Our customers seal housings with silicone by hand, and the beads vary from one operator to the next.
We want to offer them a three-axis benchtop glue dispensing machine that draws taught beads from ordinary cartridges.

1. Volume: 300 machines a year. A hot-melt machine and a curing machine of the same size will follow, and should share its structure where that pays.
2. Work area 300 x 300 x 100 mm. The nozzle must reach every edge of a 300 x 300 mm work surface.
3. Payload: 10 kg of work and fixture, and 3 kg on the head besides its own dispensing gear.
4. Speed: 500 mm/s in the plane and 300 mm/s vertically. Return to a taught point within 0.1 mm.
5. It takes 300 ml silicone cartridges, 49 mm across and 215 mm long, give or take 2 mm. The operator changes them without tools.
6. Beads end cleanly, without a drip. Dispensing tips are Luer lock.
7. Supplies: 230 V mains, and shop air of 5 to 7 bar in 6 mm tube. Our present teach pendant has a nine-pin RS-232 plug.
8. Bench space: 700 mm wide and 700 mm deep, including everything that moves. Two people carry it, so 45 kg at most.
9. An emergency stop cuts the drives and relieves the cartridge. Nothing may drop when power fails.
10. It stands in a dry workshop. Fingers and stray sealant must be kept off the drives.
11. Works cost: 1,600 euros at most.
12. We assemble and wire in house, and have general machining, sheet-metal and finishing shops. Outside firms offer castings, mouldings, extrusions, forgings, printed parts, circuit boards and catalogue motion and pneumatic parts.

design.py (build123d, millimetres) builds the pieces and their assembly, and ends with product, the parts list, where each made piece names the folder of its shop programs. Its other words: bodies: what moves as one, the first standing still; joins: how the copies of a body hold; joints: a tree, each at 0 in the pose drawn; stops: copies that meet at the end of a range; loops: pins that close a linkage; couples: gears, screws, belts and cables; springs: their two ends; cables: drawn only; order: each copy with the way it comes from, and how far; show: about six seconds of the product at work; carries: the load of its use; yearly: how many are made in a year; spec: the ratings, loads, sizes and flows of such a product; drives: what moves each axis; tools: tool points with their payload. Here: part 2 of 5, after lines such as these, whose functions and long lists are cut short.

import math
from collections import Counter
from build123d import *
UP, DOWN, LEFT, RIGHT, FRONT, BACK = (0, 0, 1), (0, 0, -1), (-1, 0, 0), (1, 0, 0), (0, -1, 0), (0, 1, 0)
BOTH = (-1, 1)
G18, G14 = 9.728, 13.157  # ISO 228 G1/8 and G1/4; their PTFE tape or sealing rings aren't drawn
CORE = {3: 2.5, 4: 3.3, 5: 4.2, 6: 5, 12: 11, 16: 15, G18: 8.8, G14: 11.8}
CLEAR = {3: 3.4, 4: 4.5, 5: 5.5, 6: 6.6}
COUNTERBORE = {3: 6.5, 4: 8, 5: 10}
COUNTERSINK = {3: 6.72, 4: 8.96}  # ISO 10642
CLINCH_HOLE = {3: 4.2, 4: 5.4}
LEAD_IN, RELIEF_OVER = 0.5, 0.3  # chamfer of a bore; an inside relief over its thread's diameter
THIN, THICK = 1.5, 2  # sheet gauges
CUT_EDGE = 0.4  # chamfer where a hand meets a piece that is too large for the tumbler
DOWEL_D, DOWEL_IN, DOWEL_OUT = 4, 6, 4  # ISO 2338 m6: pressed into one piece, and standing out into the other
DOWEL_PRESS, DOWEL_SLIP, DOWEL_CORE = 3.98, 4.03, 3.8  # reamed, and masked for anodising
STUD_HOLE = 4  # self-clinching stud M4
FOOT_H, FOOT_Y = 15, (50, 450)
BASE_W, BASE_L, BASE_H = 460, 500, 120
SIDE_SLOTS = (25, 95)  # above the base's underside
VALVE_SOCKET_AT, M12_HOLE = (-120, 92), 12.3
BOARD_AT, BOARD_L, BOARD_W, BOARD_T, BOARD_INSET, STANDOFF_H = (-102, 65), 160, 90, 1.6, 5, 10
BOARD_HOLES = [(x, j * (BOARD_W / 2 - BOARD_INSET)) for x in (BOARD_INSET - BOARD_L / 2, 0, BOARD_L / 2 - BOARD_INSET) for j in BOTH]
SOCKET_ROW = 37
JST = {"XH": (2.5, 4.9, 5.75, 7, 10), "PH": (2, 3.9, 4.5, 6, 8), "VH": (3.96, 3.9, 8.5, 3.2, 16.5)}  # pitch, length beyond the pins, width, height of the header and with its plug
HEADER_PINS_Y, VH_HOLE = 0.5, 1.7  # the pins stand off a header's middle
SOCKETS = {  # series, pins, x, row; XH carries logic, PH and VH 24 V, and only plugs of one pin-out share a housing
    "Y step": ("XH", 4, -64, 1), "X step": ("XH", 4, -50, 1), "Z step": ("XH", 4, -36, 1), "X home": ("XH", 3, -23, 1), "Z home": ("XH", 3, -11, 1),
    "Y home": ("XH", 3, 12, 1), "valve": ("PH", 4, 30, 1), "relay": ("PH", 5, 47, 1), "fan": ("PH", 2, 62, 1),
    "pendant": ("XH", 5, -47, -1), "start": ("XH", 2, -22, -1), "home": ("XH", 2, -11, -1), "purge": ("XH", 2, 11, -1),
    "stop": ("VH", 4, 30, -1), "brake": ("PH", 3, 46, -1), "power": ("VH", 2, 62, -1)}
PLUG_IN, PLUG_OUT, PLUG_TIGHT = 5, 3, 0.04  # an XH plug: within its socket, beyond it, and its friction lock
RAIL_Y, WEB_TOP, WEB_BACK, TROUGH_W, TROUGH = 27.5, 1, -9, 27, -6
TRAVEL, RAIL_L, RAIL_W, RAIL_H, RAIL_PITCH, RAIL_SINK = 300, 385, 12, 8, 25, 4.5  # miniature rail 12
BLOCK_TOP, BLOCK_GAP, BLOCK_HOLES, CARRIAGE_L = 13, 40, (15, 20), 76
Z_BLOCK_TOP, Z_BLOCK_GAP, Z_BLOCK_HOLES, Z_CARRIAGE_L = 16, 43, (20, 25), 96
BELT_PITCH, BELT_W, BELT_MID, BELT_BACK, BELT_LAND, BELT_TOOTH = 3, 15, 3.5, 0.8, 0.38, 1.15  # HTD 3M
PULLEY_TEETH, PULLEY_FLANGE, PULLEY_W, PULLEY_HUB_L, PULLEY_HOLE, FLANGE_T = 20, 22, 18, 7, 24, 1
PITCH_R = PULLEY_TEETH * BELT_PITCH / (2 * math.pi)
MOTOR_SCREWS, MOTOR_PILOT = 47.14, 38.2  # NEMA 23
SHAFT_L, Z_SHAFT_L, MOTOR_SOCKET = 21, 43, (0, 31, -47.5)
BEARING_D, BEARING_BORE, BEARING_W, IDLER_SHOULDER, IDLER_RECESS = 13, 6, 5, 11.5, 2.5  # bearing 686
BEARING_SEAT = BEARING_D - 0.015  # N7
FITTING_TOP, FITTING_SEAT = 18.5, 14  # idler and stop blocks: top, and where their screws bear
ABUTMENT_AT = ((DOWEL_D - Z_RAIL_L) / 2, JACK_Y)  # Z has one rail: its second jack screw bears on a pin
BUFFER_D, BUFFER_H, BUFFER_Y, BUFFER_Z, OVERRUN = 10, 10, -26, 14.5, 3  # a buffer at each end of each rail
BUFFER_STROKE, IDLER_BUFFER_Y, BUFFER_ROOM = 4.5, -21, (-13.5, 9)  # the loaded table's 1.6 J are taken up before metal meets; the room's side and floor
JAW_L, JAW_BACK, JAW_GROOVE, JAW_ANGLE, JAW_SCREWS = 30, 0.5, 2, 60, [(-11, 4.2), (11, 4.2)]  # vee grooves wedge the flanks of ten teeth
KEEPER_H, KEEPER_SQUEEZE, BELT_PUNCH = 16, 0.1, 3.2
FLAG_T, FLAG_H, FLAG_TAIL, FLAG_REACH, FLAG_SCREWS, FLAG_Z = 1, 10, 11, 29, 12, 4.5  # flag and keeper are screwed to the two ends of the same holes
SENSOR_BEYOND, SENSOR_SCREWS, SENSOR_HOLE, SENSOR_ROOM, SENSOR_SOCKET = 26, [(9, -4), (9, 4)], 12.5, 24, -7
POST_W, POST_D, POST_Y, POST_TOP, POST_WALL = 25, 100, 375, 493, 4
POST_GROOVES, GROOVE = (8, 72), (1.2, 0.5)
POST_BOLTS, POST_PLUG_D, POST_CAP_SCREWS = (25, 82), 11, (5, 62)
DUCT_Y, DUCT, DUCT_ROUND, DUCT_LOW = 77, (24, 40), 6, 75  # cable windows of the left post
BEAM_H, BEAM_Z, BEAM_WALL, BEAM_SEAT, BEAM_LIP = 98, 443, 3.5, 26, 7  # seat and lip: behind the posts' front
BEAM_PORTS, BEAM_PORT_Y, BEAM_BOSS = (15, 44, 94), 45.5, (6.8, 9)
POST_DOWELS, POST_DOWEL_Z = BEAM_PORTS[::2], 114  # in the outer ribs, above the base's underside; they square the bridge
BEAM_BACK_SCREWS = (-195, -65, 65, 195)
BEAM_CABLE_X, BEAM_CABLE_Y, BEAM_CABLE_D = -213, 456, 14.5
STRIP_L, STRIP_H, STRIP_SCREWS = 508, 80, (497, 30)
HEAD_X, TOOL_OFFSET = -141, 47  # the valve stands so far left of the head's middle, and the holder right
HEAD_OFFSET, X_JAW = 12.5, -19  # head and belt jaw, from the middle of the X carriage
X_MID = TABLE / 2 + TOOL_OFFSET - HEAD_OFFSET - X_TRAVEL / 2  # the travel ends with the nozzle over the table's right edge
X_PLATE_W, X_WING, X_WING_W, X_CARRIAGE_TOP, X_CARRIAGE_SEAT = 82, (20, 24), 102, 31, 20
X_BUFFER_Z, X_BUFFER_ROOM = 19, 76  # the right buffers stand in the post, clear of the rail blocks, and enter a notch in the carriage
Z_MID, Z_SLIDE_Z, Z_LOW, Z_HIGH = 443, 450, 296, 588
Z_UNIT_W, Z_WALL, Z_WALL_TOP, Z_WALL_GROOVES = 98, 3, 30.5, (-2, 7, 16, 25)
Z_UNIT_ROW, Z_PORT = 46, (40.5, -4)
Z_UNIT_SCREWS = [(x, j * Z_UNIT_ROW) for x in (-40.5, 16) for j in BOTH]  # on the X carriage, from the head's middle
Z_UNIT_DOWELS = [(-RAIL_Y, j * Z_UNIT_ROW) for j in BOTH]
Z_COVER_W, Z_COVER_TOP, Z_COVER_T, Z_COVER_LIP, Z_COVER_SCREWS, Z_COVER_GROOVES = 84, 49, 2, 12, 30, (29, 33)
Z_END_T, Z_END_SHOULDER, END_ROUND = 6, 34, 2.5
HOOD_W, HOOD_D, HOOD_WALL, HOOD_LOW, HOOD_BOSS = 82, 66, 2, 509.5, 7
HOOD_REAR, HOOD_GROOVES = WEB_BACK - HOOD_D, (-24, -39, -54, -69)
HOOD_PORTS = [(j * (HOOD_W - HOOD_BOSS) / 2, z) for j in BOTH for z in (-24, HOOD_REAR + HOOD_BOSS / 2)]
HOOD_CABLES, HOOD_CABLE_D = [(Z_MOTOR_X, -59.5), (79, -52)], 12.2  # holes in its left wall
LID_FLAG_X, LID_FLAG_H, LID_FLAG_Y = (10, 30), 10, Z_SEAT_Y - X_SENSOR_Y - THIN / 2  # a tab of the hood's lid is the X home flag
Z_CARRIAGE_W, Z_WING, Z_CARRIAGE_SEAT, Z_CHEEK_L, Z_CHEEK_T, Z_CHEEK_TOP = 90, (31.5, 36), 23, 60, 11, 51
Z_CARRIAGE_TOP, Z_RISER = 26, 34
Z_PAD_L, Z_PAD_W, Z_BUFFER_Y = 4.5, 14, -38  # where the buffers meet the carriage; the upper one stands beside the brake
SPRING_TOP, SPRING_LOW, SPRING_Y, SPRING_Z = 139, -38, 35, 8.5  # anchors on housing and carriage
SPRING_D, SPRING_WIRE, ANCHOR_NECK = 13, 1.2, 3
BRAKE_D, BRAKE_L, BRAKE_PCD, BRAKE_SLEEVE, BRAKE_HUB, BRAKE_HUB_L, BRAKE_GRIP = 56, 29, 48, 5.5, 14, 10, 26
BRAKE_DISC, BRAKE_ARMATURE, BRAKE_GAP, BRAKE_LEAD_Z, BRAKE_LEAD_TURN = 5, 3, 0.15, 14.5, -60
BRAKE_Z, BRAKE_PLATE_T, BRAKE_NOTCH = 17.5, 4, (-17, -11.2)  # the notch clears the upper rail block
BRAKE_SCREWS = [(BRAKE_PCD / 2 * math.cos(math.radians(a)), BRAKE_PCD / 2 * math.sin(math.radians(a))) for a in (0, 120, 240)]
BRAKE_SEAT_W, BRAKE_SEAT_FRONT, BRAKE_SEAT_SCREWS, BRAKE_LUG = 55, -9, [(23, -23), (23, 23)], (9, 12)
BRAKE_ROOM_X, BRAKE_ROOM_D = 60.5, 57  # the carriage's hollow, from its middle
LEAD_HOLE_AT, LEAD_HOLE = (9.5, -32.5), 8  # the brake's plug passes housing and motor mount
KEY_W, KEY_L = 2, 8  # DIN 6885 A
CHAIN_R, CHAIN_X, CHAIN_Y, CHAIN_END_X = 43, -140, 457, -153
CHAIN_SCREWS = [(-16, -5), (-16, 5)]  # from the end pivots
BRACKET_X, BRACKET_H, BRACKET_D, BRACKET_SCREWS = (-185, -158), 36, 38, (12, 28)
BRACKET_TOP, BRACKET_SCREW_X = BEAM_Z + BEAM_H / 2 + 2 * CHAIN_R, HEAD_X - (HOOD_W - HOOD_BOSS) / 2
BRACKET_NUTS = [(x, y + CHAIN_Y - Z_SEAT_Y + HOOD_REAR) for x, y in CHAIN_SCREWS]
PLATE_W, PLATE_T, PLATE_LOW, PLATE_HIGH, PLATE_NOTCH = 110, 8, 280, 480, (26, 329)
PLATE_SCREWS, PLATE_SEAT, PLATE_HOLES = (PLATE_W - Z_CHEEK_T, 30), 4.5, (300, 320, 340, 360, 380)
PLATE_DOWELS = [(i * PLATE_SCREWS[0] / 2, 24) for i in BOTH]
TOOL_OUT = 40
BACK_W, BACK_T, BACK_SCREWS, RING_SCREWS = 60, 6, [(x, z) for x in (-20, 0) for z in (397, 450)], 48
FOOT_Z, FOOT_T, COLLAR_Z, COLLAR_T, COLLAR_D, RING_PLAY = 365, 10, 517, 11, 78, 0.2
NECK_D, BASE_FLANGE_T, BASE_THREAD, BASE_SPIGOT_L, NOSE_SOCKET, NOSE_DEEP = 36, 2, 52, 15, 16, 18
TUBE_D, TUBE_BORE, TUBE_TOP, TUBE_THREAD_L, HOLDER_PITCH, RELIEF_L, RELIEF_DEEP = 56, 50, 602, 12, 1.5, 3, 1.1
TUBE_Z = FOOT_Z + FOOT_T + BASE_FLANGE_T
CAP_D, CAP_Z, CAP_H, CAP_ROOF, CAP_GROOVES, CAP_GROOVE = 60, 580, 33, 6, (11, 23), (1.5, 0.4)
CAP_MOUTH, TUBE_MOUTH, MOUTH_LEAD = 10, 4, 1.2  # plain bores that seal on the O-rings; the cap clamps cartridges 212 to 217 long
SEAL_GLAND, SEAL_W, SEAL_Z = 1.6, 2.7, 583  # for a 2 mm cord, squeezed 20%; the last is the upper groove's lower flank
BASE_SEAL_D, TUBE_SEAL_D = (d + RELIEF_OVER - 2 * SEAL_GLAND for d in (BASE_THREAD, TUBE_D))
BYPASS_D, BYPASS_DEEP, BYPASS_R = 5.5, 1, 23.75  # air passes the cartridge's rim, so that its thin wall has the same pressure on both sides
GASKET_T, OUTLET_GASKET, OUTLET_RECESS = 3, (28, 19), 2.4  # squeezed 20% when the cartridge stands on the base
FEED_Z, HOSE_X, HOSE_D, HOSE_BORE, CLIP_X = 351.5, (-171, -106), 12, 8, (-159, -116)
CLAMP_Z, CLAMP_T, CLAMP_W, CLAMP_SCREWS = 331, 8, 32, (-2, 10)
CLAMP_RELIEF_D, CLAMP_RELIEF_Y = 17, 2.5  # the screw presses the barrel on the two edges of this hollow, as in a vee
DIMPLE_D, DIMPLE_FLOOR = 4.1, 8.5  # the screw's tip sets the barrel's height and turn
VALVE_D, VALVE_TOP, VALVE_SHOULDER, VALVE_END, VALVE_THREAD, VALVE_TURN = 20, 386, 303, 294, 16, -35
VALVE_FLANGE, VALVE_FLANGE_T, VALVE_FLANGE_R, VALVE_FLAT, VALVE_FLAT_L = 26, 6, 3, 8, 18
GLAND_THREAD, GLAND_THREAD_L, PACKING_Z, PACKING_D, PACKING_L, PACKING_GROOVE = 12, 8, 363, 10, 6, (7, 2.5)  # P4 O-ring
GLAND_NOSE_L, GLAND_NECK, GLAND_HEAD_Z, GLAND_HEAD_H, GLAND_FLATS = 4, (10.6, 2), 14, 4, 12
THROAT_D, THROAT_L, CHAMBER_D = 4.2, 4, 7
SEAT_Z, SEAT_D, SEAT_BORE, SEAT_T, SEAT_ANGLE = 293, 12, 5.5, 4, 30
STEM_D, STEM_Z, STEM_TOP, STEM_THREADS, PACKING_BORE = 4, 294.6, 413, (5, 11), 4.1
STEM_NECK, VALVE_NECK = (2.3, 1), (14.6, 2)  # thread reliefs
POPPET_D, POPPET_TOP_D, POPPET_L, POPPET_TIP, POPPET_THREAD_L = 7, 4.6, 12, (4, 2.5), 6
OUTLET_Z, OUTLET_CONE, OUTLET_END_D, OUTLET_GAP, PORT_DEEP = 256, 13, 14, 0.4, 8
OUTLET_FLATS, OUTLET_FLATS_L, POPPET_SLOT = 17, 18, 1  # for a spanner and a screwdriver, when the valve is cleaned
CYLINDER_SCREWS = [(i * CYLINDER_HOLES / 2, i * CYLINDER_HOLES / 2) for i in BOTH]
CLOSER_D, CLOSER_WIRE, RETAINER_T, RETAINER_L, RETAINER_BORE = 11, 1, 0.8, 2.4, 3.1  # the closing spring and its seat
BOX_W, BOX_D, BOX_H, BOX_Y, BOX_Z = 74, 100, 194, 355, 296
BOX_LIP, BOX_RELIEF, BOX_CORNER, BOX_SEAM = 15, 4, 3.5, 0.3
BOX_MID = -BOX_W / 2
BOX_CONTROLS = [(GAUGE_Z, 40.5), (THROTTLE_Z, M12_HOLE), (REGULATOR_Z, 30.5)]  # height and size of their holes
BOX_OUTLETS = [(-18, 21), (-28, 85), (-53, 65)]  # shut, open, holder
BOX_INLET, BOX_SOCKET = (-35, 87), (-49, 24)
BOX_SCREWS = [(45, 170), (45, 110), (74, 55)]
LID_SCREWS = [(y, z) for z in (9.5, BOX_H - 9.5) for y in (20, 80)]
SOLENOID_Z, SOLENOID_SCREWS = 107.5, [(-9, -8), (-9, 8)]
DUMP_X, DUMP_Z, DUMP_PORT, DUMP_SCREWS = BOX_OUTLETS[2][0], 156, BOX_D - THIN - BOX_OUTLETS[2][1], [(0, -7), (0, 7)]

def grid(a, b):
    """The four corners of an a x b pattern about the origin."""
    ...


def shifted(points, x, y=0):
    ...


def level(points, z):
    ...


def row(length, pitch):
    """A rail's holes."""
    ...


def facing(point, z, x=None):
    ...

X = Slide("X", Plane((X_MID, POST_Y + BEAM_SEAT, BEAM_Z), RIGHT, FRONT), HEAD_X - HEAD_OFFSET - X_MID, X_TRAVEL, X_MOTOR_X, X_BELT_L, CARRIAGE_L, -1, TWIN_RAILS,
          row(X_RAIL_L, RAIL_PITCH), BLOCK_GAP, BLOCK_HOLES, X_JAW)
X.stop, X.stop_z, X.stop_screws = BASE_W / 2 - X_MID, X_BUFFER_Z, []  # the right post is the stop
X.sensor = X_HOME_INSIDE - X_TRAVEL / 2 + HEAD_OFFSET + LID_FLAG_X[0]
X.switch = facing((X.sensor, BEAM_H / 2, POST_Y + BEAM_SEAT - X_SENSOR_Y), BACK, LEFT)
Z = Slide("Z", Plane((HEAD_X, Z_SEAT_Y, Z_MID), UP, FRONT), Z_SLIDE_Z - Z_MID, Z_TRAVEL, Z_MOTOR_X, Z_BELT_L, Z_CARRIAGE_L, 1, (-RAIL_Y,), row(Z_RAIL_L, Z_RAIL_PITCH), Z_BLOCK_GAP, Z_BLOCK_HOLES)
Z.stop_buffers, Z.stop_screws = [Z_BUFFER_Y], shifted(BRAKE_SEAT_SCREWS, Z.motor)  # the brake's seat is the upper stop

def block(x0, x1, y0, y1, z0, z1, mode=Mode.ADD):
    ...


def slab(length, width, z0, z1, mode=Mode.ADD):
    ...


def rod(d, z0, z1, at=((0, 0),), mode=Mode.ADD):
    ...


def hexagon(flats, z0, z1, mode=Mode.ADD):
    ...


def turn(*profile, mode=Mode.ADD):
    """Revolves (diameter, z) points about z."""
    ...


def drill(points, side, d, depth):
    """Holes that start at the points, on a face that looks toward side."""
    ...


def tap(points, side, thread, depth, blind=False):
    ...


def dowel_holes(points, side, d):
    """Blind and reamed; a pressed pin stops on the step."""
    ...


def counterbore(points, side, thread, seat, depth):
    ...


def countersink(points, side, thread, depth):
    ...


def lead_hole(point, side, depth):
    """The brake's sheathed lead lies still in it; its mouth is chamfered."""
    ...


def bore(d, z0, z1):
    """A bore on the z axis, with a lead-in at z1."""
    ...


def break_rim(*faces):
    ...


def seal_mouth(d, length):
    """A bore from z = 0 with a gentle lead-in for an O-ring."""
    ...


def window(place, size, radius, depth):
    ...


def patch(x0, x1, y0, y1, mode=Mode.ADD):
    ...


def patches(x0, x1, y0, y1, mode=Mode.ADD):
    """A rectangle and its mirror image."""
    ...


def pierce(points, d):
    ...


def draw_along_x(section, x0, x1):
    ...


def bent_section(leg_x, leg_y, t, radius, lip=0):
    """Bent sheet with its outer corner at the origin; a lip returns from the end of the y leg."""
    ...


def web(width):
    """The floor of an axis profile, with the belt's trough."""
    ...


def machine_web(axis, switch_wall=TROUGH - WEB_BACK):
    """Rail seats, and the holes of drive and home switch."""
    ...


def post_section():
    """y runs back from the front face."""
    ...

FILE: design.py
def post(hand):
    """hand: -1 for the left post, 1 for the right. Heights are above the bench."""
    outside, face = (hand, 0, 0), hand * POST_W / 2
    with BuildPart() as upright:
        extrude(Plane.XY.offset(FOOT_H) * post_section(), amount=POST_TOP - FOOT_H)
        bolts = [(face, y, FOOT_H + z) for y in POST_BOLTS for z in SIDE_SLOTS]
        drill(bolts, outside, CLEAR[6], POST_W)
        drill(bolts, outside, POST_PLUG_D, POST_WALL)
        dowel_holes([(-face, y, FOOT_H + POST_DOWEL_Z) for y in POST_DOWELS], (-hand, 0, 0), DOWEL_SLIP)
        countersink([(face, y, BEAM_Z + j * BEAM_PORT_Y) for y in BEAM_PORTS for j in BOTH], outside, 4, POST_W)
        tap([(hand * (STRIP_SCREWS[0] - BASE_W - POST_W) / 2, 0, BEAM_Z + j * STRIP_SCREWS[1] / 2) for j in BOTH], FRONT, 4, POST_WALL)
        tap([(0, y, POST_TOP) for y in POST_CAP_SCREWS], UP, 3, 8, blind=True)
        if hand < 0:
            for z in (DUCT_LOW, BEAM_Z):
                window(facing((-face, DUCT_Y, z), RIGHT, BACK), DUCT, DUCT_ROUND, POST_WALL)
            tap([(face, BOX_Y + y - POST_Y, BOX_Z + z) for y, z in BOX_SCREWS], outside, 4, POST_WALL)
        else:
            tap([(-face, BEAM_SEAT - X_BUFFER_Z, BEAM_Z + y) for y in X.stop_buffers], LEFT, 3, POST_WALL)
    return upright.part


def make_left_post():
    return post(-1)


def make_right_post():
    return post(1)


def make_post_cap():
    with BuildPart() as cap:
        with BuildSketch():
            RectangleRounded(POST_W, POST_D, 1.5, align=(Align.CENTER, Align.MIN))
            pierce([(0, y) for y in POST_CAP_SCREWS], CLEAR[3])
        extrude(amount=THIN)
    return cap.part


def beam_section():
    with BuildSketch() as section:
        web(BEAM_H)
        patches(BEAM_H / 2 - BEAM_WALL, BEAM_H / 2, BEAM_SEAT - POST_D + THIN, BEAM_SEAT - BEAM_LIP)
        patches(BEAM_H / 2 - BEAM_BOSS[0], BEAM_H / 2, BEAM_SEAT - BEAM_PORTS[0], BEAM_SEAT - BEAM_LIP)  # narrows the slot beside the cover strip
        for y in BEAM_PORTS:
            patches(BEAM_H / 2 - BEAM_BOSS[0], BEAM_H / 2, BEAM_SEAT - y - BEAM_BOSS[1] / 2, BEAM_SEAT - y + BEAM_BOSS[1] / 2)
    return section.sketch


def make_beam():
    chain = POST_Y + BEAM_SEAT - CHAIN_Y
    with BuildPart() as beam:
        draw_along_x(beam_section(), -BASE_W / 2 - X_MID, BASE_W / 2 - X_MID)
        machine_web(X, BEAM_WALL)
        for i in BOTH:
            tap([(i * BASE_W / 2 - X_MID, j * BEAM_PORT_Y, BEAM_SEAT - y) for y in BEAM_PORTS for j in BOTH], (i, 0, 0), 4, 12, blind=True)
        tap([(x - X_MID, j * BEAM_PORT_Y, BEAM_SEAT - POST_D + THIN) for x in BEAM_BACK_SCREWS for j in BOTH], DOWN, 3, 5.5, blind=True)
        tap([(CHAIN_X + x - X_MID, BEAM_H / 2, chain + z) for x, z in CHAIN_SCREWS], BACK, 3, BEAM_WALL)
        drill([(BEAM_CABLE_X - X_MID, BEAM_H / 2, POST_Y + BEAM_SEAT - BEAM_CABLE_Y)], BACK, BEAM_CABLE_D, BEAM_WALL)
    return beam.part


def make_cover_strip():
    with BuildPart() as strip:
        with BuildSketch():
            RectangleRounded(STRIP_L, STRIP_H, 1)
            pierce(grid(*STRIP_SCREWS), CLEAR[4] + 0.5)
        extrude(amount=THICK)
        break_rim(*strip.faces().filter_by(Plane.XY))
    return strip.part


def make_beam_back_cover():
    with BuildPart() as back:
        with BuildSketch():
            RectangleRounded(BASE_W - 1, BEAM_H, 1)
            pierce([(x, j * BEAM_PORT_Y) for x in BEAM_BACK_SCREWS for j in BOTH], CLEAR[3] + 0.2)
        extrude(amount=THIN)
        break_rim(back.faces().sort_by(Axis.Z)[0])
    return back.part


def make_x_carriage():
    with BuildPart() as carriage:
        slab(CARRIAGE_L, X_PLATE_W, BLOCK_TOP, X_WING[0])
        slab(CARRIAGE_L, X_WING_W, X_WING[0], X_CARRIAGE_TOP)
        slab(CARRIAGE_L, STRIP_H + 3, X_WING[1], X_CARRIAGE_TOP, Mode.SUBTRACT)  # the cover strip runs through here
        with BuildSketch(Plane.XY.offset(BLOCK_TOP)), Locations((CARRIAGE_L / 2 + BUFFER_STROKE - BUFFER_H, 0)):
            RectangleRounded(CARRIAGE_L, X_BUFFER_ROOM, 4.5, align=(Align.MIN, Align.CENTER))
        extrude(amount=X_WING[1] - BLOCK_TOP, mode=Mode.SUBTRACT)
        counterbore(level(X.block_screws + shifted(JAW_SCREWS, X_JAW), X_WING[1]), UP, 3, X_WING[1] - X_CARRIAGE_SEAT, X_WING[1] - BLOCK_TOP)
        tap(level(shifted(Z_UNIT_SCREWS, HEAD_OFFSET), X_CARRIAGE_TOP), UP, 4, X_CARRIAGE_TOP - X_WING[0])
        dowel_holes(level(shifted(Z_UNIT_DOWELS, HEAD_OFFSET), X_CARRIAGE_TOP), UP, DOWEL_PRESS)
    return carriage.part


# Z axis


def z_housing_section():
    with BuildSketch() as section:
        web(Z_UNIT_W)
        patches(Z_UNIT_W / 2 - Z_WALL, Z_UNIT_W / 2, WEB_TOP, Z_WALL_TOP)
        for z in Z_WALL_GROOVES:
            patches(Z_UNIT_W / 2 - GROOVE[1], Z_UNIT_W / 2, z - GROOVE[0] / 2, z + GROOVE[0] / 2, Mode.SUBTRACT)
    return section.sketch


def on_z_housing(points):
    """Points of the X carriage, given from the head's middle, in the Z axis's frame."""
    return [(BEAM_Z - Z_MID + y, -x) for x, y in points]


def z_screw_bays():
    """The heads of the two right screws lie between belt and rail, in bays of the trough."""
    with BuildSketch(Plane.XY.offset(TROUGH)) as bays, Locations(*shifted(on_z_housing(Z_UNIT_SCREWS[2:]), 0, COUNTERBORE[4] / 2)):
        SlotCenterToCenter(COUNTERBORE[4], COUNTERBORE[4], rotation=90)
    return bays.sketch


def make_z_housing():
    with BuildPart() as housing:
        draw_along_x(z_housing_section(), Z_LOW - Z_MID, Z_HIGH - Z_MID)
        machine_web(Z)
        extrude(z_screw_bays(), amount=WEB_TOP - TROUGH, mode=Mode.SUBTRACT)
        counterbore(level(on_z_housing(Z_UNIT_SCREWS), WEB_TOP), UP, 4, WEB_TOP - TROUGH, WEB_TOP - WEB_BACK)
        tap([(SPRING_TOP, SPRING_Y, WEB_TOP)], UP, 4, WEB_TOP - WEB_BACK)
        drill(level(on_z_housing(Z_UNIT_DOWELS), WEB_TOP), UP, DOWEL_SLIP, WEB_TOP - WEB_BACK)
        drill([(*ABUTMENT_AT, WEB_TOP)], UP, DOWEL_PRESS, WEB_TOP - WEB_BACK)
        lead_hole((Z.motor + LEAD_HOLE_AT[0], LEAD_HOLE_AT[1], WEB_TOP), UP, WEB_TOP - WEB_BACK)
        drill(level(on_z_housing(shifted(JAW_SCREWS, X_JAW - HEAD_OFFSET)), WEB_TOP), UP, CLEAR[4], WEB_TOP - WEB_BACK)  # a key frees the X belt with the head in place
        for z, side in ((Z_LOW, LEFT), (Z_HIGH, RIGHT)):
            tap([(z - Z_MID, j * Z_PORT[0], Z_PORT[1]) for j in BOTH], side, 4, 12, blind=True)
    return housing.part


def z_end_plate(hood):
    """Closes the Z housing; y points forward and z away from the housing. With hood it also roofs the motor."""
    nose = Z_COVER_TOP - Z_COVER_T
    with BuildPart() as plate:
        with BuildSketch() as outline:
            patch(-Z_UNIT_W / 2, Z_UNIT_W / 2, WEB_BACK, Z_END_SHOULDER)
            patches(0, Z_COVER_W / 2 - Z_COVER_T - 0.5, Z_END_SHOULDER, nose)
            if hood:
                patch(-HOOD_W / 2, HOOD_W / 2, HOOD_REAR, WEB_BACK)
            fillet(outline.vertices(), END_ROUND)
        extrude(amount=Z_END_T)
        countersink([(i * Z_PORT[0], Z_PORT[1], Z_END_T) for i in BOTH], UP, 4, Z_END_T)
        tap([(i * Z_COVER_SCREWS / 2, nose, Z_END_T / 2) for i in BOTH], BACK, 3, 7, blind=True)
        if hood:
            drill(level(HOOD_PORTS, Z_END_T), UP, CLEAR[3], Z_END_T)
    return plate.part


def make_z_top_plate():
    return z_end_plate(True)


def make_z_bottom_plate():
    return z_end_plate(False)


def z_cover_section():
    with BuildSketch() as section:
        patch(-Z_COVER_W / 2, Z_COVER_W / 2, Z_COVER_TOP - Z_COVER_LIP, Z_COVER_TOP)
        fillet(section.vertices().group_by(Axis.Y)[-1], END_ROUND)
        patches(0, Z_COVER_W / 2 - Z_COVER_T, Z_COVER_TOP - Z_COVER_LIP, Z_COVER_TOP - Z_COVER_T, Mode.SUBTRACT)
        for y in Z_COVER_GROOVES:
            patches(y - GROOVE[0] / 2, y + GROOVE[0] / 2, Z_COVER_TOP - GROOVE[1], Z_COVER_TOP, Mode.SUBTRACT)
    return section.sketch


def make_z_cover():
    half = (Z_HIGH - Z_LOW) / 2 + Z_END_T
    with BuildPart() as cover:
        draw_along_x(z_cover_section(), -half, half)
        with BuildSketch(Plane.XZ), Locations(*[(i * half, Z_COVER_TOP) for i in BOTH]):  # the sawn ends are chamfered across the front
            RegularPolygon(CUT_EDGE, 4)
        extrude(amount=Z_COVER_W / 2, both=True, mode=Mode.SUBTRACT)
        drill(level(grid(2 * half - Z_END_T, Z_COVER_SCREWS), Z_COVER_TOP), UP, CLEAR[3] + 0.2, Z_COVER_T)
    return cover.part


def motor_hood_section():
    with BuildSketch() as section:
        patch(-HOOD_W / 2, HOOD_W / 2, HOOD_REAR, WEB_BACK)
        patch(HOOD_WALL - HOOD_W / 2, HOOD_W / 2 - HOOD_WALL, HOOD_REAR + HOOD_WALL, WEB_BACK, Mode.SUBTRACT)
        with Locations(*HOOD_PORTS):
            Rectangle(HOOD_BOSS, HOOD_BOSS)
        fillet(section.vertices().group_by(Axis.Y)[0], 1)
        for z in HOOD_GROOVES:
            patches(HOOD_W / 2 - GROOVE[1], HOOD_W / 2, z - GROOVE[0] / 2, z + GROOVE[0] / 2, Mode.SUBTRACT)
    return section.sketch


def make_motor_hood():
    with BuildPart() as hood:
        draw_along_x(motor_hood_section(), HOOD_LOW - Z_MID, Z_HIGH - Z_MID)
        for z, side in ((HOOD_LOW, LEFT), (Z_HIGH, RIGHT)):
            tap([(z - Z_MID, *port) for port in HOOD_PORTS], side, 3, 8, blind=True)
        tap([(BRACKET_TOP - z - Z_MID, (HOOD_W - HOOD_BOSS) / 2, HOOD_REAR) for z in BRACKET_SCREWS], DOWN, 3, HOOD_BOSS)
        drill([(x, HOOD_W / 2, z) for x, z in HOOD_CABLES], BACK, HOOD_CABLE_D, HOOD_WALL)
    return hood.part


def hood_lid_plate():
    """What stays flat, with a relief on each side of the flag's root."""
    (left, right), root = LID_FLAG_X, LID_FLAG_Y + 2 * THIN
    with BuildSketch() as outline:
        patch(-HOOD_W / 2, HOOD_W / 2, HOOD_REAR, WEB_BACK - 0.3)
        fillet(outline.vertices(), 1)
        pierce(HOOD_PORTS, CLEAR[3])
        patch(left - THIN, right + THIN, HOOD_REAR, root, Mode.SUBTRACT)
        with Locations((left - THIN / 2, root), (right + THIN / 2, root)):
            SlotOverall(2 * THIN, THIN, rotation=90, mode=Mode.SUBTRACT)
    return outline.sketch


def make_hood_lid():
    left, right = LID_FLAG_X
    with BuildPart() as lid:
        extrude(hood_lid_plate(), amount=THIN)
        extrude(Plane((left, LID_FLAG_Y, 0), BACK, RIGHT) * bent_section(LID_FLAG_H, LID_FLAG_H, THIN, THIN), amount=right - left)
    return lid.part


def make_z_carriage():
    with BuildPart() as carriage:
        with BuildSketch(Plane.YZ):
            patch(-Z_CARRIAGE_W / 2, Z_CARRIAGE_W / 2, Z_BLOCK_TOP, Z_CARRIAGE_TOP)
            patches(Z_RISER, Z_CARRIAGE_W / 2, Z_CARRIAGE_TOP, Z_WING[0])
            patches(Z_RISER, PLATE_W / 2, *Z_WING)  # the wings pass between the housing's walls and the cover's lips
        extrude(amount=Z_CARRIAGE_L / 2, both=True)
        for j in BOTH:
            block(-Z_CHEEK_L / 2, Z_CHEEK_L / 2, j * (PLATE_W / 2 - Z_CHEEK_T), j * PLATE_W / 2, Z_WING[1], Z_CHEEK_TOP)
        block(-JAW_L / 2, JAW_L / 2, 0, 10, BLOCK_TOP, Z_BLOCK_TOP)  # pad for the belt clamp
        for i, y in zip(BOTH, (IDLER_BUFFER_Y, Z_BUFFER_Y)):
            block(i * (Z_CARRIAGE_L / 2 - Z_PAD_L), i * Z_CARRIAGE_L / 2, y - Z_PAD_W / 2, y + Z_PAD_W / 2, BLOCK_TOP, Z_BLOCK_TOP)
        rod(BRAKE_ROOM_D, Z_BLOCK_TOP, Z_CARRIAGE_TOP, [(BRAKE_ROOM_X, 0)], Mode.SUBTRACT)
        counterbore(level(Z.block_screws + JAW_SCREWS, Z_WING[1]), UP, 3, Z_WING[1] - Z_CARRIAGE_SEAT, Z_WING[1] - BLOCK_TOP)
        tap(level(grid(*PLATE_SCREWS[::-1]), Z_CHEEK_TOP), UP, 4, 10, blind=True)
        dowel_holes([(y, x, Z_CHEEK_TOP) for x, y in PLATE_DOWELS], UP, DOWEL_PRESS)
        tap([(SPRING_LOW, SPRING_Y, Z_BLOCK_TOP)], DOWN, 4, 6.5, blind=True)
    return carriage.part


def make_brake_seat():
    """A horseshoe round the pulley, with a lug for the upper buffer."""
    lug, (length, width) = Z.stop - Z.motor, BRAKE_LUG
    with BuildPart() as seat:
        with BuildSketch(Plane.XY.offset(WEB_TOP)) as plan:
            patch(BRAKE_SEAT_FRONT, BRAKE_D / 2, -BRAKE_SEAT_W / 2, BRAKE_SEAT_W / 2)
            patch(lug, lug + length, Z_BUFFER_Y - width / 2, 0)
            fillet([v for v in plan.vertices() if v.X > BRAKE_SEAT_FRONT + 1 and abs(v.Y) < BRAKE_D / 2], 3.5)
            Circle(TROUGH_W / 2, mode=Mode.SUBTRACT)
            patch(BRAKE_SEAT_FRONT, 0, -TROUGH_W / 2, TROUGH_W / 2, Mode.SUBTRACT)
        extrude(amount=BRAKE_Z - BRAKE_PLATE_T - WEB_TOP)
        block(lug, lug + length, Z_BUFFER_Y - width / 2, Z_BUFFER_Y + width / 2, WEB_TOP, FITTING_TOP)
        rod(CLEAR[4], WEB_TOP, BRAKE_Z, BRAKE_SEAT_SCREWS + BRAKE_SCREWS[:1], Mode.SUBTRACT)
        tap([(lug, Z_BUFFER_Y, BUFFER_Z)], LEFT, 3, length)
    return seat.part


def make_brake_plate():
    """The brake's disc rubs on its cold-rolled top."""
    with BuildPart() as plate:
        with BuildSketch() as outline:
            Circle(BRAKE_D / 2)
            patch(0, BRAKE_D / 2, -BRAKE_D / 2, BRAKE_D / 2)
            fillet(outline.vertices().group_by(Axis.X)[-1], 2.5)
            with Locations(BRAKE_NOTCH):
                RectangleRounded(BRAKE_D, BRAKE_D, 1, align=Align.MAX, mode=Mode.SUBTRACT)
        extrude(amount=BRAKE_PLATE_T)
        rod(BRAKE_HUB + 1, 0, BRAKE_PLATE_T, mode=Mode.SUBTRACT)
        drill(level(BRAKE_SEAT_SCREWS, BRAKE_PLATE_T), UP, CLEAR[4], BRAKE_PLATE_T)
        tap(level(BRAKE_SCREWS, BRAKE_PLATE_T), UP, 3, BRAKE_PLATE_T)
    return plate.part


def make_chain_bracket():
    """The origin is on the outer corner, in line with the chain's last pivot."""
    x0, x1 = (x - CHAIN_END_X for x in BRACKET_X)
    with BuildPart() as bracket:
        extrude(Plane((x1, 0, 0), BACK, LEFT) * bent_section(BRACKET_D, BRACKET_H, THICK, THICK), amount=x1 - x0)
        drill([(BRACKET_SCREW_X - CHAIN_END_X, 0, -z) for z in BRACKET_SCREWS], FRONT, CLEAR[3], THICK)
        drill(level(BRACKET_NUTS, 0), UP, CLINCH_HOLE[3], THICK)
    return bracket.part


# Tool plate and cartridge holder


def make_tool_plate():
    """The origin is on the back face, in the middle of the four carriage screws; y points up."""
    with BuildPart() as plate:
        with BuildSketch() as outline:
            patch(-PLATE_W / 2, PLATE_W / 2, PLATE_LOW - Z_SLIDE_Z, PLATE_HIGH - Z_SLIDE_Z)
            with Locations((PLATE_NOTCH[0] - PLATE_W / 2, PLATE_NOTCH[1] - Z_SLIDE_Z)):
                RectangleRounded(PLATE_W, PLATE_W, 5.5, align=Align.MAX, mode=Mode.SUBTRACT)
            fillet([v for v in outline.vertices() if abs(v.X) > PLATE_W / 2 - 1 or v.Y < PLATE_LOW - Z_SLIDE_Z + 1], 1)
        extrude(amount=PLATE_T)
        counterbore(level(grid(*PLATE_SCREWS), PLATE_T), UP, 4, PLATE_SEAT, PLATE_T)
        dowel_holes(level(PLATE_DOWELS, 0), DOWN, DOWEL_SLIP)
        tap([(0, z - Z_SLIDE_Z, PLATE_T) for z in PLATE_HOLES] + level(shifted(BACK_SCREWS, TOOL_OFFSET, -Z_SLIDE_Z), PLATE_T), UP, 4, PLATE_T)
        countersink([(x - TOOL_OFFSET, CLAMP_Z + CLAMP_T / 2 - Z_SLIDE_Z, 0) for x in CLAMP_SCREWS], DOWN, 4, PLATE_T)
    return plate.part


def make_holder_back():
    """y points up from the foot's underside."""
    with BuildPart() as back:
        block(-BACK_W / 2, BACK_W / 2, 0, COLLAR_Z + COLLAR_T - FOOT_Z, 0, BACK_T)
        drill(level(shifted(BACK_SCREWS, 0, -FOOT_Z), BACK_T), UP, CLEAR[4], BACK_T)
        countersink([(i * RING_SCREWS / 2, y, 0) for y in (FOOT_T / 2, COLLAR_Z + COLLAR_T / 2 - FOOT_Z) for i in BOTH], DOWN, 4, BACK_T)
    return back.part


def ring_bracket(outer, inner, thickness, reach, width, screws):
    """A round-fronted ring with a flat back, two fixing holes there and a pinch screw in front."""
    r = outer / 2
    lean = math.atan2(reach, width / 2) - math.acos(r / math.hypot(reach, width / 2))
    x, y = r * math.cos(lean), r * math.sin(lean)
    with BuildPart() as ring:
        with BuildSketch():
            with BuildLine():
                Polyline((x, y), (width / 2, reach), (-width / 2, reach), (-x, y))
                ThreePointArc((-x, y), (0, -r), (x, y))
            make_face()
        extrude(amount=thickness)
        bore(inner, 0, thickness)
        tap([(s, reach, thickness / 2) for s in screws], BACK, 4, 9.5, blind=True)
        tap([(0, -r, thickness / 2)], FRONT, 4, r)
    return ring.part

def make_holder_collar():
    return ring_bracket(COLLAR_D, TUBE_D + RING_PLAY, COLLAR_T, TOOL_OUT - BACK_T, BACK_W, [i * RING_SCREWS / 2 for i in BOTH])


def make_holder_seat():
    return ring_bracket(BACK_W, NECK_D + RING_PLAY, FOOT_T, TOOL_OUT - BACK_T, BACK_W, [i * RING_SCREWS / 2 for i in BOTH])


def make_valve_clamp():
    with BuildPart() as clamp:
        add(ring_bracket(CLAMP_W, VALVE_D + RING_PLAY / 2, CLAMP_T, TOOL_OUT, CLAMP_W, CLAMP_SCREWS))
        rod(CLAMP_RELIEF_D, 0, CLAMP_T, [(0, CLAMP_RELIEF_Y)], Mode.SUBTRACT)
    return clamp.part


def make_holder_base():
    flange = FOOT_T + BASE_FLANGE_T
    top, root = flange + BASE_SPIGOT_L, BASE_SEAL_D  # the O-ring lies in the thread's relief
    with BuildPart() as base:
        turn((0, 0), (NECK_D - 2 * LEAD_IN, 0), (NECK_D, LEAD_IN), (NECK_D, FOOT_T), (TUBE_D, FOOT_T), (TUBE_D, flange), (root, flange), (root, flange + RELIEF_L),
             (BASE_THREAD, flange + RELIEF_L), (BASE_THREAD, top - 1), (BASE_THREAD - 2, top), (0, top))
        drill([(0, 0, top)], UP, OUTLET_GASKET[0] + 0.4, OUTLET_RECESS)
        drill([(0, 0, top)], UP, NOSE_SOCKET, NOSE_DEEP)
        tap([(0, 0, 0)], DOWN, G14, top - NOSE_DEEP)
    return base.part


def make_holder_tube():
    length, root, thread = TUBE_TOP - TUBE_Z, TUBE_D - 2 * RELIEF_DEEP, BASE_SPIGOT_L + 1
    relief, seal = length - TUBE_THREAD_L, SEAL_Z - TUBE_Z
    with BuildPart() as tube:
        turn((TUBE_BORE, 0), (TUBE_D, 0), (TUBE_D, relief - RELIEF_L), (root, relief - RELIEF_L), (root, relief), (TUBE_D, relief), (TUBE_D, length - 1), (TUBE_D - 2, length), (TUBE_BORE, length))
        rod(BASE_THREAD, 0, thread, mode=Mode.SUBTRACT)
        rod(BASE_THREAD + RELIEF_OVER, thread, thread + RELIEF_L, mode=Mode.SUBTRACT)
        seal_mouth(BASE_THREAD + RELIEF_OVER, TUBE_MOUTH)
        turn((TUBE_SEAL_D, seal), (TUBE_D, seal), (TUBE_D, seal + SEAL_W), (TUBE_SEAL_D, seal + SEAL_W), mode=Mode.SUBTRACT)
    return tube.part


def make_holder_cap():
    roof = CAP_H - CAP_ROOF
    with BuildPart() as cap:
        turn((0, 0), (CAP_D - 1, 0), (CAP_D, 0.5), (CAP_D, CAP_H - 1), (CAP_D - 2, CAP_H), (0, CAP_H))
        for z in CAP_GROOVES:
            turn((CAP_D, z), (CAP_D, z + CAP_GROOVE[0]), (CAP_D - 2 * CAP_GROOVE[1], z + CAP_GROOVE[0]), (CAP_D - 2 * CAP_GROOVE[1], z), mode=Mode.SUBTRACT)
        rod(TUBE_D, 0, roof, mode=Mode.SUBTRACT)
        rod(TUBE_D + RELIEF_OVER, roof - RELIEF_L - 1, roof, mode=Mode.SUBTRACT)
        seal_mouth(TUBE_D + RELIEF_OVER, CAP_MOUTH)
        tap([(0, 0, CAP_H)], UP, G18, CAP_ROOF)
        drill([(i * BYPASS_R, 0, roof) for i in BOTH], DOWN, BYPASS_D, BYPASS_DEEP)
    return cap.part


def washer(outer, inner, thickness):
    with BuildPart() as ring:
        turn((inner, 0), (outer, 0), (outer, thickness), (inner, thickness))
    return ring.part


def make_outlet_gasket():
    return washer(*OUTLET_GASKET, GASKET_T)


# Suck-back valve


def make_valve_body():
    """z = 0 is the lower end; the inlet looks toward +x."""
    top, shoulder, packing, feed = (z - VALVE_END for z in (VALVE_TOP, VALVE_SHOULDER, PACKING_Z, FEED_Z))
    root, relief = VALVE_NECK
    with BuildPart() as body:
        turn((0, 0), (VALVE_THREAD - 1.2, 0), (VALVE_THREAD, 0.6), (VALVE_THREAD, shoulder - relief), (root, shoulder - relief), (root, shoulder), (VALVE_D, shoulder), (VALVE_D, top), (0, top))
        with BuildSketch(Plane.XY.offset(top)):
            RectangleRounded(VALVE_FLANGE, VALVE_FLANGE, VALVE_FLANGE_R, rotation=VALVE_TURN)
        extrude(amount=-VALVE_FLANGE_T)
        tap([(Rot(0, 0, VALVE_TURN) * Pos(x, y, top)).position for x, y in CYLINDER_SCREWS], UP, 3, VALVE_FLANGE_T)
        tap([(0, 0, top)], UP, GLAND_THREAD, GLAND_THREAD_L, blind=True)
        rod(PACKING_D, packing, top, mode=Mode.SUBTRACT)
        rod(THROAT_D, 0, top, mode=Mode.SUBTRACT)
        rod(CHAMBER_D, 0, packing - THROAT_L, mode=Mode.SUBTRACT)
        rod(SEAT_D, 0, SEAT_Z + SEAT_T - VALVE_END, mode=Mode.SUBTRACT)
        block(VALVE_FLAT, VALVE_D, -VALVE_D, VALVE_D, feed - VALVE_FLAT_L / 2, feed + VALVE_FLAT_L / 2, Mode.SUBTRACT)
        tap([(VALVE_FLAT, 0, feed)], RIGHT, G18, 5.5)
        drill([(VALVE_FLAT, 0, feed)], RIGHT, CORE[G18], VALVE_FLAT)
        drill([(0, -VALVE_D / 2, CLAMP_Z + CLAMP_T / 2 - VALVE_END)], FRONT, DIMPLE_D, VALVE_D / 2 - DIMPLE_FLOOR)
    return body.part


def make_outlet_cap():
    top, floor = VALVE_SHOULDER - OUTLET_GAP - OUTLET_Z, SEAT_Z - OUTLET_Z
    with BuildPart() as cap:
        turn((CORE[G18], 0), (OUTLET_END_D, 0), (VALVE_D, OUTLET_CONE), (VALVE_D, top - 0.3), (VALVE_D - 0.6, top), (CORE[G18], top))
        tap([(0, 0, top)], UP, VALVE_THREAD, top - floor)
        rod(VALVE_THREAD + RELIEF_OVER, floor, floor + VALVE_NECK[1], mode=Mode.SUBTRACT)
        tap([(0, 0, 0)], DOWN, G18, PORT_DEEP)
        for j in BOTH:
            block(-VALVE_D, VALVE_D, j * OUTLET_FLATS / 2, j * VALVE_D, 0, OUTLET_FLATS_L, Mode.SUBTRACT)
    return cap.part


def poppet_d(below_top):
    return POPPET_TOP_D + 2 * below_top * math.tan(math.radians(SEAT_ANGLE))


def poppet_drop(d):
    return (d - POPPET_TOP_D) / 2 / math.tan(math.radians(SEAT_ANGLE))


def make_valve_seat():
    top, outer = STEM_Z - SEAT_Z, SEAT_D - 0.1
    with BuildPart() as seat:
        turn((poppet_d(top), 0), (outer, 0), (outer, SEAT_T), (SEAT_BORE, SEAT_T), (SEAT_BORE, top - poppet_drop(SEAT_BORE)))
    return seat.part


def make_poppet():
    with BuildPart() as poppet:
        turn((0, 0), (POPPET_TOP_D, 0), (POPPET_D, -poppet_drop(POPPET_D)), (POPPET_D, POPPET_TIP[1] - POPPET_L), (POPPET_TIP[0], -POPPET_L), (0, -POPPET_L))
        tap([(0, 0, 0)], UP, 3, POPPET_THREAD_L, blind=True)
        slab(POPPET_SLOT, POPPET_D, -POPPET_L, POPPET_SLOT - POPPET_L, Mode.SUBTRACT)
    return poppet.part


def make_valve_stem():
    low, top = -STEM_THREADS[0], STEM_TOP - STEM_Z
    neck, (root, relief) = top - STEM_THREADS[1], STEM_NECK
    with BuildPart() as stem:
        turn((0, low), (root, low), (3, low + 0.35), (3, -relief), (root, -relief), (root, 0), (STEM_D, 0), (STEM_D, neck - 1), (3, neck),
             (root, neck), (root, neck + relief), (3, neck + relief), (3, top - 0.35), (root, top), (0, top))
    return stem.part


def make_packing_cup():
    with BuildPart() as cup:
        rod(PACKING_D - 0.1, 0, PACKING_L)
        rod(PACKING_BORE, 0, PACKING_L, mode=Mode.SUBTRACT)
        rod(PACKING_GROOVE[0], 0, PACKING_GROOVE[1], mode=Mode.SUBTRACT)
    return cup.part


def make_gland_nut():
    nose, neck = PACKING_D - 0.4, GLAND_HEAD_Z - GLAND_NECK[1]
    with BuildPart() as nut:
        turn((0, 0), (nose, 0), (nose, GLAND_NOSE_L), (GLAND_THREAD - 1.2, GLAND_NOSE_L), (GLAND_THREAD, GLAND_NOSE_L + 0.6), (GLAND_THREAD, neck), (GLAND_NECK[0], neck), (GLAND_NECK[0], GLAND_HEAD_Z), (0, GLAND_HEAD_Z))
        hexagon(GLAND_FLATS, GLAND_HEAD_Z, GLAND_HEAD_Z + GLAND_HEAD_H)
        rod(THROAT_D, 0, GLAND_HEAD_Z + GLAND_HEAD_H, mode=Mode.SUBTRACT)
    return nut.part


def make_spring_retainer():
    """z = 0 lies under the stem's nut; the spigot centres the closing spring."""
    pilot = CLOSER_D - 2 * CLOSER_WIRE - 0.3
    with BuildPart() as retainer:
        turn((RETAINER_BORE, 0), (CLOSER_D, 0), (CLOSER_D, -RETAINER_T), (pilot, -RETAINER_T), (pilot, 0.3 - RETAINER_L), (pilot - 0.6, -RETAINER_L), (RETAINER_BORE, -RETAINER_L))
    return retainer.part


# Air box


def make_air_box():
    depth, edge = BOX_W - THIN, BOX_CORNER
    with BuildPart() as box:
        block(-THIN, 0, 2 * THIN, BOX_D - 2 * THIN, edge, BOX_H - edge)
        wall, roof = bent_section(edge + 1, depth, THIN, THIN), bent_section(edge + 1, depth, THIN, THIN, BOX_LIP)
        extrude(Plane((0, 0, edge), BACK, UP) * wall, amount=BOX_H - 2 * edge)
        extrude(Plane((0, BOX_D, BOX_H - edge), FRONT, DOWN) * wall, amount=BOX_H - 2 * edge)
        extrude(Plane((0, BOX_D - edge, 0), UP, FRONT) * roof, amount=BOX_D - 2 * edge)
        extrude(Plane((0, edge, BOX_H), DOWN, BACK) * roof, amount=BOX_D - 2 * edge)
        for y in (0, BOX_D - THIN):  # beyond the bends the walls widen and close the corners
            block(-depth, -BOX_RELIEF, y, y + THIN, 0, BOX_H)
        for z in (0, BOX_H - THIN):
            block(BOX_RELIEF - depth, -BOX_RELIEF, THIN + BOX_SEAM, BOX_D - THIN - BOX_SEAM, z, z + THIN)
        for z, d in BOX_CONTROLS:
            drill([(BOX_MID, 0, z)], FRONT, d, THIN)
        drill(level(BOX_OUTLETS, BOX_H), UP, M12_HOLE, THIN)
        drill(level([BOX_INLET, BOX_SOCKET], 0), DOWN, M12_HOLE, THIN)
        drill([(BOX_MID + x, BOX_D, SOLENOID_Z + z) for x, z in SOLENOID_SCREWS], BACK, CLEAR[3], THIN)
        drill([(DUMP_X + x, BOX_D, DUMP_Z + z) for x, z in DUMP_SCREWS], BACK, CLEAR[3], THIN)
        drill([(0, y, z) for y, z in BOX_SCREWS], RIGHT, CLEAR[4], THIN)
        drill([(-depth, y, z) for y, z in LID_SCREWS], LEFT, CLINCH_HOLE[3], THIN)
    return box.part


def make_air_box_lid():
    with BuildPart() as lid:
        with BuildSketch():
            RectangleRounded(BOX_D, BOX_H, 1, align=Align.MIN)
            pierce(LID_SCREWS, CLEAR[3] + 0.6)
        extrude(amount=THIN)
    return lid.part


def make_controller_board():
    with BuildPart() as board:
        with BuildSketch():
            Rectangle(BOARD_L, BOARD_W)
            pierce(BOARD_HOLES, 3.2)
            for series, pins, x, side in SOCKETS.values():
                if series == "VH":
                    with Locations((x, side * SOCKET_ROW + HEADER_PINS_Y)), GridLocations(JST[series][0], 0, pins, 1):
                        Circle(VH_HOLE / 2, mode=Mode.SUBTRACT)
        extrude(amount=BOARD_T)
    return board.part


# Bought parts, to their catalogues' outer and mounting sizes


def make_cap_screw(m, length):
    """ISO 4762"""
    head, key = {3: (5.5, 2.5), 4: (7, 3), 5: (8.5, 4), 6: (10, 5)}[m]
    with BuildPart() as screw:
        turn((0, -length), (0.8 * m, -length), (m, 0.1 * m - length), (m, 0), (head, 0), (head, 0.9 * m), (head - 0.2 * m, m), (0, m))
        hexagon(key, 0.45 * m, m, Mode.SUBTRACT)
    return screw.part


def make_button_screw(m, length):
    """ISO 7380"""
    head, key = {3: (5.7, 2), 4: (7.6, 2.5)}[m]
    with BuildPart() as screw:
        with BuildSketch(Plane.XZ):
            with BuildLine():
                rim, crown = (head / 2, 0.08 * m), (0.62 * key, 0.55 * m)
                Polyline(crown, (0, 0.55 * m), (0, -length), (0.4 * m, -length), (m / 2, 0.1 * m - length), (m / 2, 0), (head / 2, 0), rim)
                RadiusArc(rim, crown, -0.6 * head)
            make_face()
        revolve(axis=Axis.Z)
        hexagon(key, 0.2 * m, m, Mode.SUBTRACT)
    return screw.part


def make_countersunk_screw(m, length):
    """ISO 10642"""
    with BuildPart() as screw:
        turn((0, -length), (0.8 * m, -length), (m, 0.1 * m - length), (m, (m - COUNTERSINK[m]) / 2), (COUNTERSINK[m], 0), (0, 0))
        hexagon({3: 2, 4: 2.5}[m], -0.45 * m, 0, Mode.SUBTRACT)
    return screw.part


def make_set_screw(m, length):
    """ISO 4026"""
    with BuildPart() as screw:
        turn((0, -length), (0.75 * m, -length), (m, 0.125 * m - length), (m, 0), (0, 0))
        hexagon(m / 2, -m / 2, 0, Mode.SUBTRACT)
    return screw.part


def make_dowel(length):
    """ISO 2338"""
    with BuildPart() as pin:
        rod(DOWEL_D, 0, length)
        chamfer(pin.edges().filter_by(GeomType.CIRCLE), 0.4)
    return pin.part


def make_clinch_stud():
    with BuildPart() as stud:
        rod(STUD_HOLE, 0, 10)
        chamfer(stud.edges().group_by(Axis.Z)[-1], 0.45)
    return stud.part


def make_plug(pins, tight=0):
    """JST XH; z = 0 is its socket's mouth."""
    with BuildPart() as plug:
        slab(2.5 * pins + 0.8, 4.1 - tight, -PLUG_IN, PLUG_OUT)
        block(-1, 1, -2.5, 0, -PLUG_IN, 0)  # key
    return plug.part


def plug_socket(place, pins):
    """An XH socket on the part that is being built, with its mouth at the place."""
    plug = make_plug(pins, PLUG_TIGHT)
    with Locations(place):
        Box(2.5 * pins + 2.4, 5.75, 7, align=(Align.CENTER, Align.CENTER, Align.MAX))
        add(plug, mode=Mode.SUBTRACT)


def make_nut(m, flats, height):
    with BuildPart() as nut:
        hexagon(flats, 0, height)
        rod(m, 0, height, mode=Mode.SUBTRACT)
    return nut.part


def make_ring_nut(m, outer, height):
    with BuildPart() as nut:
        with BuildSketch():
            Circle(outer / 2)
            Circle(m / 2, mode=Mode.SUBTRACT)
            with PolarLocations(outer / 2 + 0.8, 12):
                Circle(1.4, mode=Mode.SUBTRACT)
        extrude(amount=height)
    return nut.part


def make_clinch_nut(m):
    outer, height = {3: (6.3, 1.5), 4: (7.9, 2)}[m]
    with BuildPart() as nut:
        turn((m, -0.9), (CLINCH_HOLE[m], -0.9), (CLINCH_HOLE[m], 0), (outer, 0), (outer, height), (m, height))
    return nut.part


def make_slot_nut(m):
    with BuildPart() as nut:
        block(-6, 11, -5.3, 5.3, -5, 0)
        chamfer(nut.edges().filter_by(Axis.X).group_by(Axis.Z)[0], 1.8)
        block(-6, 11, -2.95, 2.95, 0, 0.9)
        rod(m, -5, 0.9, mode=Mode.SUBTRACT)
    return nut.part


def make_foot():
    with BuildPart() as foot:
        turn((5.3, 0), (30, 0), (25, -FOOT_H), (11, -FOOT_H), (11, -4.2), (5.3, -4.2))
    return foot.part


def make_hole_plug():
    with BuildPart() as plug:
        turn((0, 1), (11, 1), (13, 0), (POST_PLUG_D, 0), (POST_PLUG_D, -POST_WALL), (POST_PLUG_D + 0.7, -POST_WALL), (10.2, -POST_WALL - 2.5), (9.4, -POST_WALL - 2.5), (9.4, 0), (0, 0))
        for size in ((15, 2), (2, 15)):  # slits leave four springy legs
            slab(*size, -2 * POST_WALL, 0, Mode.SUBTRACT)
    return plug.part


def make_grommet():
    low = -HOOD_WALL
    with BuildPart() as grommet:
        turn((8, low - 2), (16, low - 2), (16, low), (12, low), (12, 0), (16, 0), (16, 2), (8, 2))
    return grommet.part


def make_edge_strip(hole, grip):
    """Laid round a hole or a cable window, in a wall from z = 0 down to -grip."""
    with BuildPart() as strip:
        for grow, z0, z1, mode in ((2.6, -grip - 1.5, -grip, Mode.ADD), (0, -grip, 0, Mode.ADD), (2.6, 0, 1.5, Mode.ADD), (-2, -grip - 1.5, 1.5, Mode.SUBTRACT)):
            with BuildSketch(Plane.XY.offset(z0)):
                if hole == DUCT:
                    RectangleRounded(DUCT[0] + grow, DUCT[1] + grow, DUCT_ROUND + grow / 2)
                else:
                    Circle((hole + grow) / 2)
            extrude(amount=z1 - z0, mode=mode)
    return strip.part


def rail_section(width, height, play=0):
    with BuildSketch() as section:
        patch(-width / 2 - play, width / 2 + play, 0, height + play)
        patches(width / 2 - 1 + play, width / 2 + 1, height - 3.2 + play, height - 1.4 - play, Mode.SUBTRACT)
    return section.sketch


def make_rail(length, width, height, pitch):
    with BuildPart() as rail:
        draw_along_x(rail_section(width, height), -length / 2, length / 2)
        with Locations(*[(x, 0, height) for x in row(length, pitch)]):
            CounterBoreHole(3.5 / 2, 6 / 2, RAIL_SINK)
    return rail.part


def make_rail_block(length, steel, width, gap, top, holes, deep, rail):
    with BuildPart() as runner:
        slab(steel, width, gap, top)
        slab(length, width - 0.8, gap, top - 0.5)  # end caps with wipers
        extrude(Plane.YZ * rail_section(*rail, 0.05), amount=length, both=True, mode=Mode.SUBTRACT)
        tap(level(grid(*holes), top), UP, 3, deep)
    return runner.part


def make_stepper_motor():
    """NEMA 23, 56 long; the socket looks toward +y."""
    with BuildPart() as motor:
        slab(56.4, 56.4, -56, 0)
        chamfer(motor.edges().filter_by(Axis.Z), 3)
        with BuildSketch(Plane.XY.offset(-5)), GridLocations(MOTOR_SCREWS + 10, MOTOR_SCREWS + 10, 2, 2):
            RectangleRounded(19.6, 19.6, 4.8)
        extrude(amount=-51, mode=Mode.SUBTRACT)
        rod(38.1, 0, 1.6)
        rod(5.1, -5, 0, grid(MOTOR_SCREWS, MOTOR_SCREWS), Mode.SUBTRACT)
        rod(8.1, -52, 1.6, mode=Mode.SUBTRACT)
        plug_socket(facing(MOTOR_SOCKET, BACK, RIGHT), 4)
    return motor.part


def make_stepper_shaft(length):
    with BuildPart() as shaft:
        turn((0, -51.9), (8, -51.9), (8, length - 0.5), (7, length), (0, length))
        block(3.5, 5, -4, 4, 3, SHAFT_L, Mode.SUBTRACT)
        if length > SHAFT_L:
            add(Pos(0, 0, KEY_Z - MOTOR_FACE) * make_key(), mode=Mode.SUBTRACT)
    return shaft.part


def make_key():
    """As it lies in an 8 mm shaft along z."""
    with BuildPart() as key:
        with BuildSketch(Plane((0, 2.8, 0), UP, BACK)):
            SlotOverall(KEY_L, KEY_W)
        extrude(amount=KEY_W)
    return key.part


def make_brake():
    """Coil body, armature and sleeves, drawn without current: braked."""
    with BuildPart() as brake:
        rod(BRAKE_D, BRAKE_DISC + BRAKE_ARMATURE + BRAKE_GAP, BRAKE_L)
        chamfer(brake.edges().group_by(Axis.Z)[-1], 0.5)
        rod(BRAKE_SLEEVE, 0, BRAKE_L / 2, BRAKE_SCREWS)
        rod(BRAKE_D - 1, BRAKE_DISC, BRAKE_DISC + BRAKE_ARMATURE)
        rod(BRAKE_HUB + 1, 0, BRAKE_L, mode=Mode.SUBTRACT)
        rod(3.2, 0, BRAKE_L, BRAKE_SCREWS, Mode.SUBTRACT)
        rod(6, BRAKE_GRIP, BRAKE_L, BRAKE_SCREWS, Mode.SUBTRACT)
    return brake.part


def make_brake_disc():
    with BuildPart() as disc:
        rod(BRAKE_PCD - BRAKE_SLEEVE - 2, 0, BRAKE_DISC)
        rod(BRAKE_HUB, 0, BRAKE_HUB_L)
        rod(8, 0, BRAKE_HUB_L, mode=Mode.SUBTRACT)
        block(-KEY_W / 2, KEY_W / 2, 0, 5, 0, BRAKE_HUB_L, Mode.SUBTRACT)
    return disc.part


def make_lead_connector():
    """JST XH in-line socket with its plug, along z."""
    with BuildPart() as connector:
        slab(7.4, 5.75, 0, 13)
        slab(5.8, 4.1, 13, 13 + PLUG_OUT)
    return connector.part


def toothed_wheel(z):
    """Twenty HTD 3M grooves between two flanges, from z upward."""
    tip = PITCH_R - BELT_LAND
    with BuildSketch(Plane.XY.offset(z)) as teeth:
        Circle(tip)
        with PolarLocations(tip, PULLEY_TEETH):
            SlotOverall(2.56, 2, mode=Mode.SUBTRACT)
    extrude(teeth.sketch, amount=PULLEY_W)
    for low in (z, z + PULLEY_W - FLANGE_T):
        rod(PULLEY_FLANGE, low, low + FLANGE_T)


def make_idler():
    low, high = IDLER_RECESS + BEARING_W, PULLEY_W - BEARING_W
    with BuildPart() as idler:
        toothed_wheel(0)
        rod(IDLER_SHOULDER, low, high, mode=Mode.SUBTRACT)
        bore(BEARING_SEAT, low, 0)
        bore(BEARING_SEAT, high, PULLEY_W)
    return idler.part


def make_pulley():
    """z = 0 is the middle of the teeth."""
    half = PULLEY_W / 2
    with BuildPart() as pulley:
        toothed_wheel(-half)
        rod(16, -half - PULLEY_HUB_L, -half)
        rod(8, -half - PULLEY_HUB_L, half, mode=Mode.SUBTRACT)
        for x, y, z in (RIGHT, BACK):
            tap([(8 * x, 8 * y, -half - PULLEY_HUB_L / 2)], (x, y, z), 4, 6)
    return pulley.part


def make_belt(axis):
    """The idler's axis is the origin."""
    def point(s, out):
        far, s = divmod(s % axis.belt, axis.belt / 2)
        wrap = max(s - axis.span, 0) / PITCH_R
        x, y = min(s, axis.span) + (PITCH_R + out) * math.sin(wrap), (PITCH_R + out) * math.cos(wrap)
        return (axis.span - x, -y) if far else (x, y)

    tooth = ((-0.95, -BELT_LAND), (-0.45, -BELT_LAND - BELT_TOOTH), (0.45, -BELT_LAND - BELT_TOOTH), (0.95, -BELT_LAND))
    with BuildPart() as belt:
        with BuildSketch(Plane.XY.offset(-BELT_W / 2)):
            with Locations((axis.span / 2, 0)):
                SlotCenterToCenter(axis.span, 2 * (PITCH_R + BELT_BACK))
            Polygon(*[point(axis.phase + s + ds, out) for s in range(0, axis.belt, BELT_PITCH) for ds, out in tooth][::-1], align=None, mode=Mode.SUBTRACT)
        extrude(amount=BELT_W)
        drill([(axis.jaw - axis.idler + i * FLAG_SCREWS / 2, PITCH_R + BELT_BACK, FLAG_Z - BELT_MID) for i in BOTH], BACK, BELT_PUNCH, BELT_PITCH)  # punched within the clamp
    return belt.part


def make_buffer():
    with BuildPart() as buffer:
        turn((0, -5), (3, -5), (3, 0), (BUFFER_D, 0), (BUFFER_D - 2, BUFFER_H), (0, BUFFER_H))
    return buffer.part


def make_home_sensor():
    with BuildPart() as sensor:
        slab(6, 13.4, 0, 13)
        slab(6, 6, 4, 13, Mode.SUBTRACT)
        block(3, 12.5, -6.7, 6.7, 0, 2.5)
        plug_socket(facing((0, 0, SENSOR_SOCKET), DOWN, BACK), 3)
        rod(3.2, 0, 2.5, SENSOR_SCREWS, Mode.SUBTRACT)
    return sensor.part


def make_spring_anchor():
    groove = SPRING_Z - WEB_TOP
    with BuildPart() as anchor:
        hexagon(6, 0, 3)
        turn((0, -5), (4, -5), (4, groove - 1), (ANCHOR_NECK, groove - 0.7), (ANCHOR_NECK, groove + 0.7), (5, groove + 1), (5, groove + 2.5), (0, groove + 2.5))
    return anchor.part
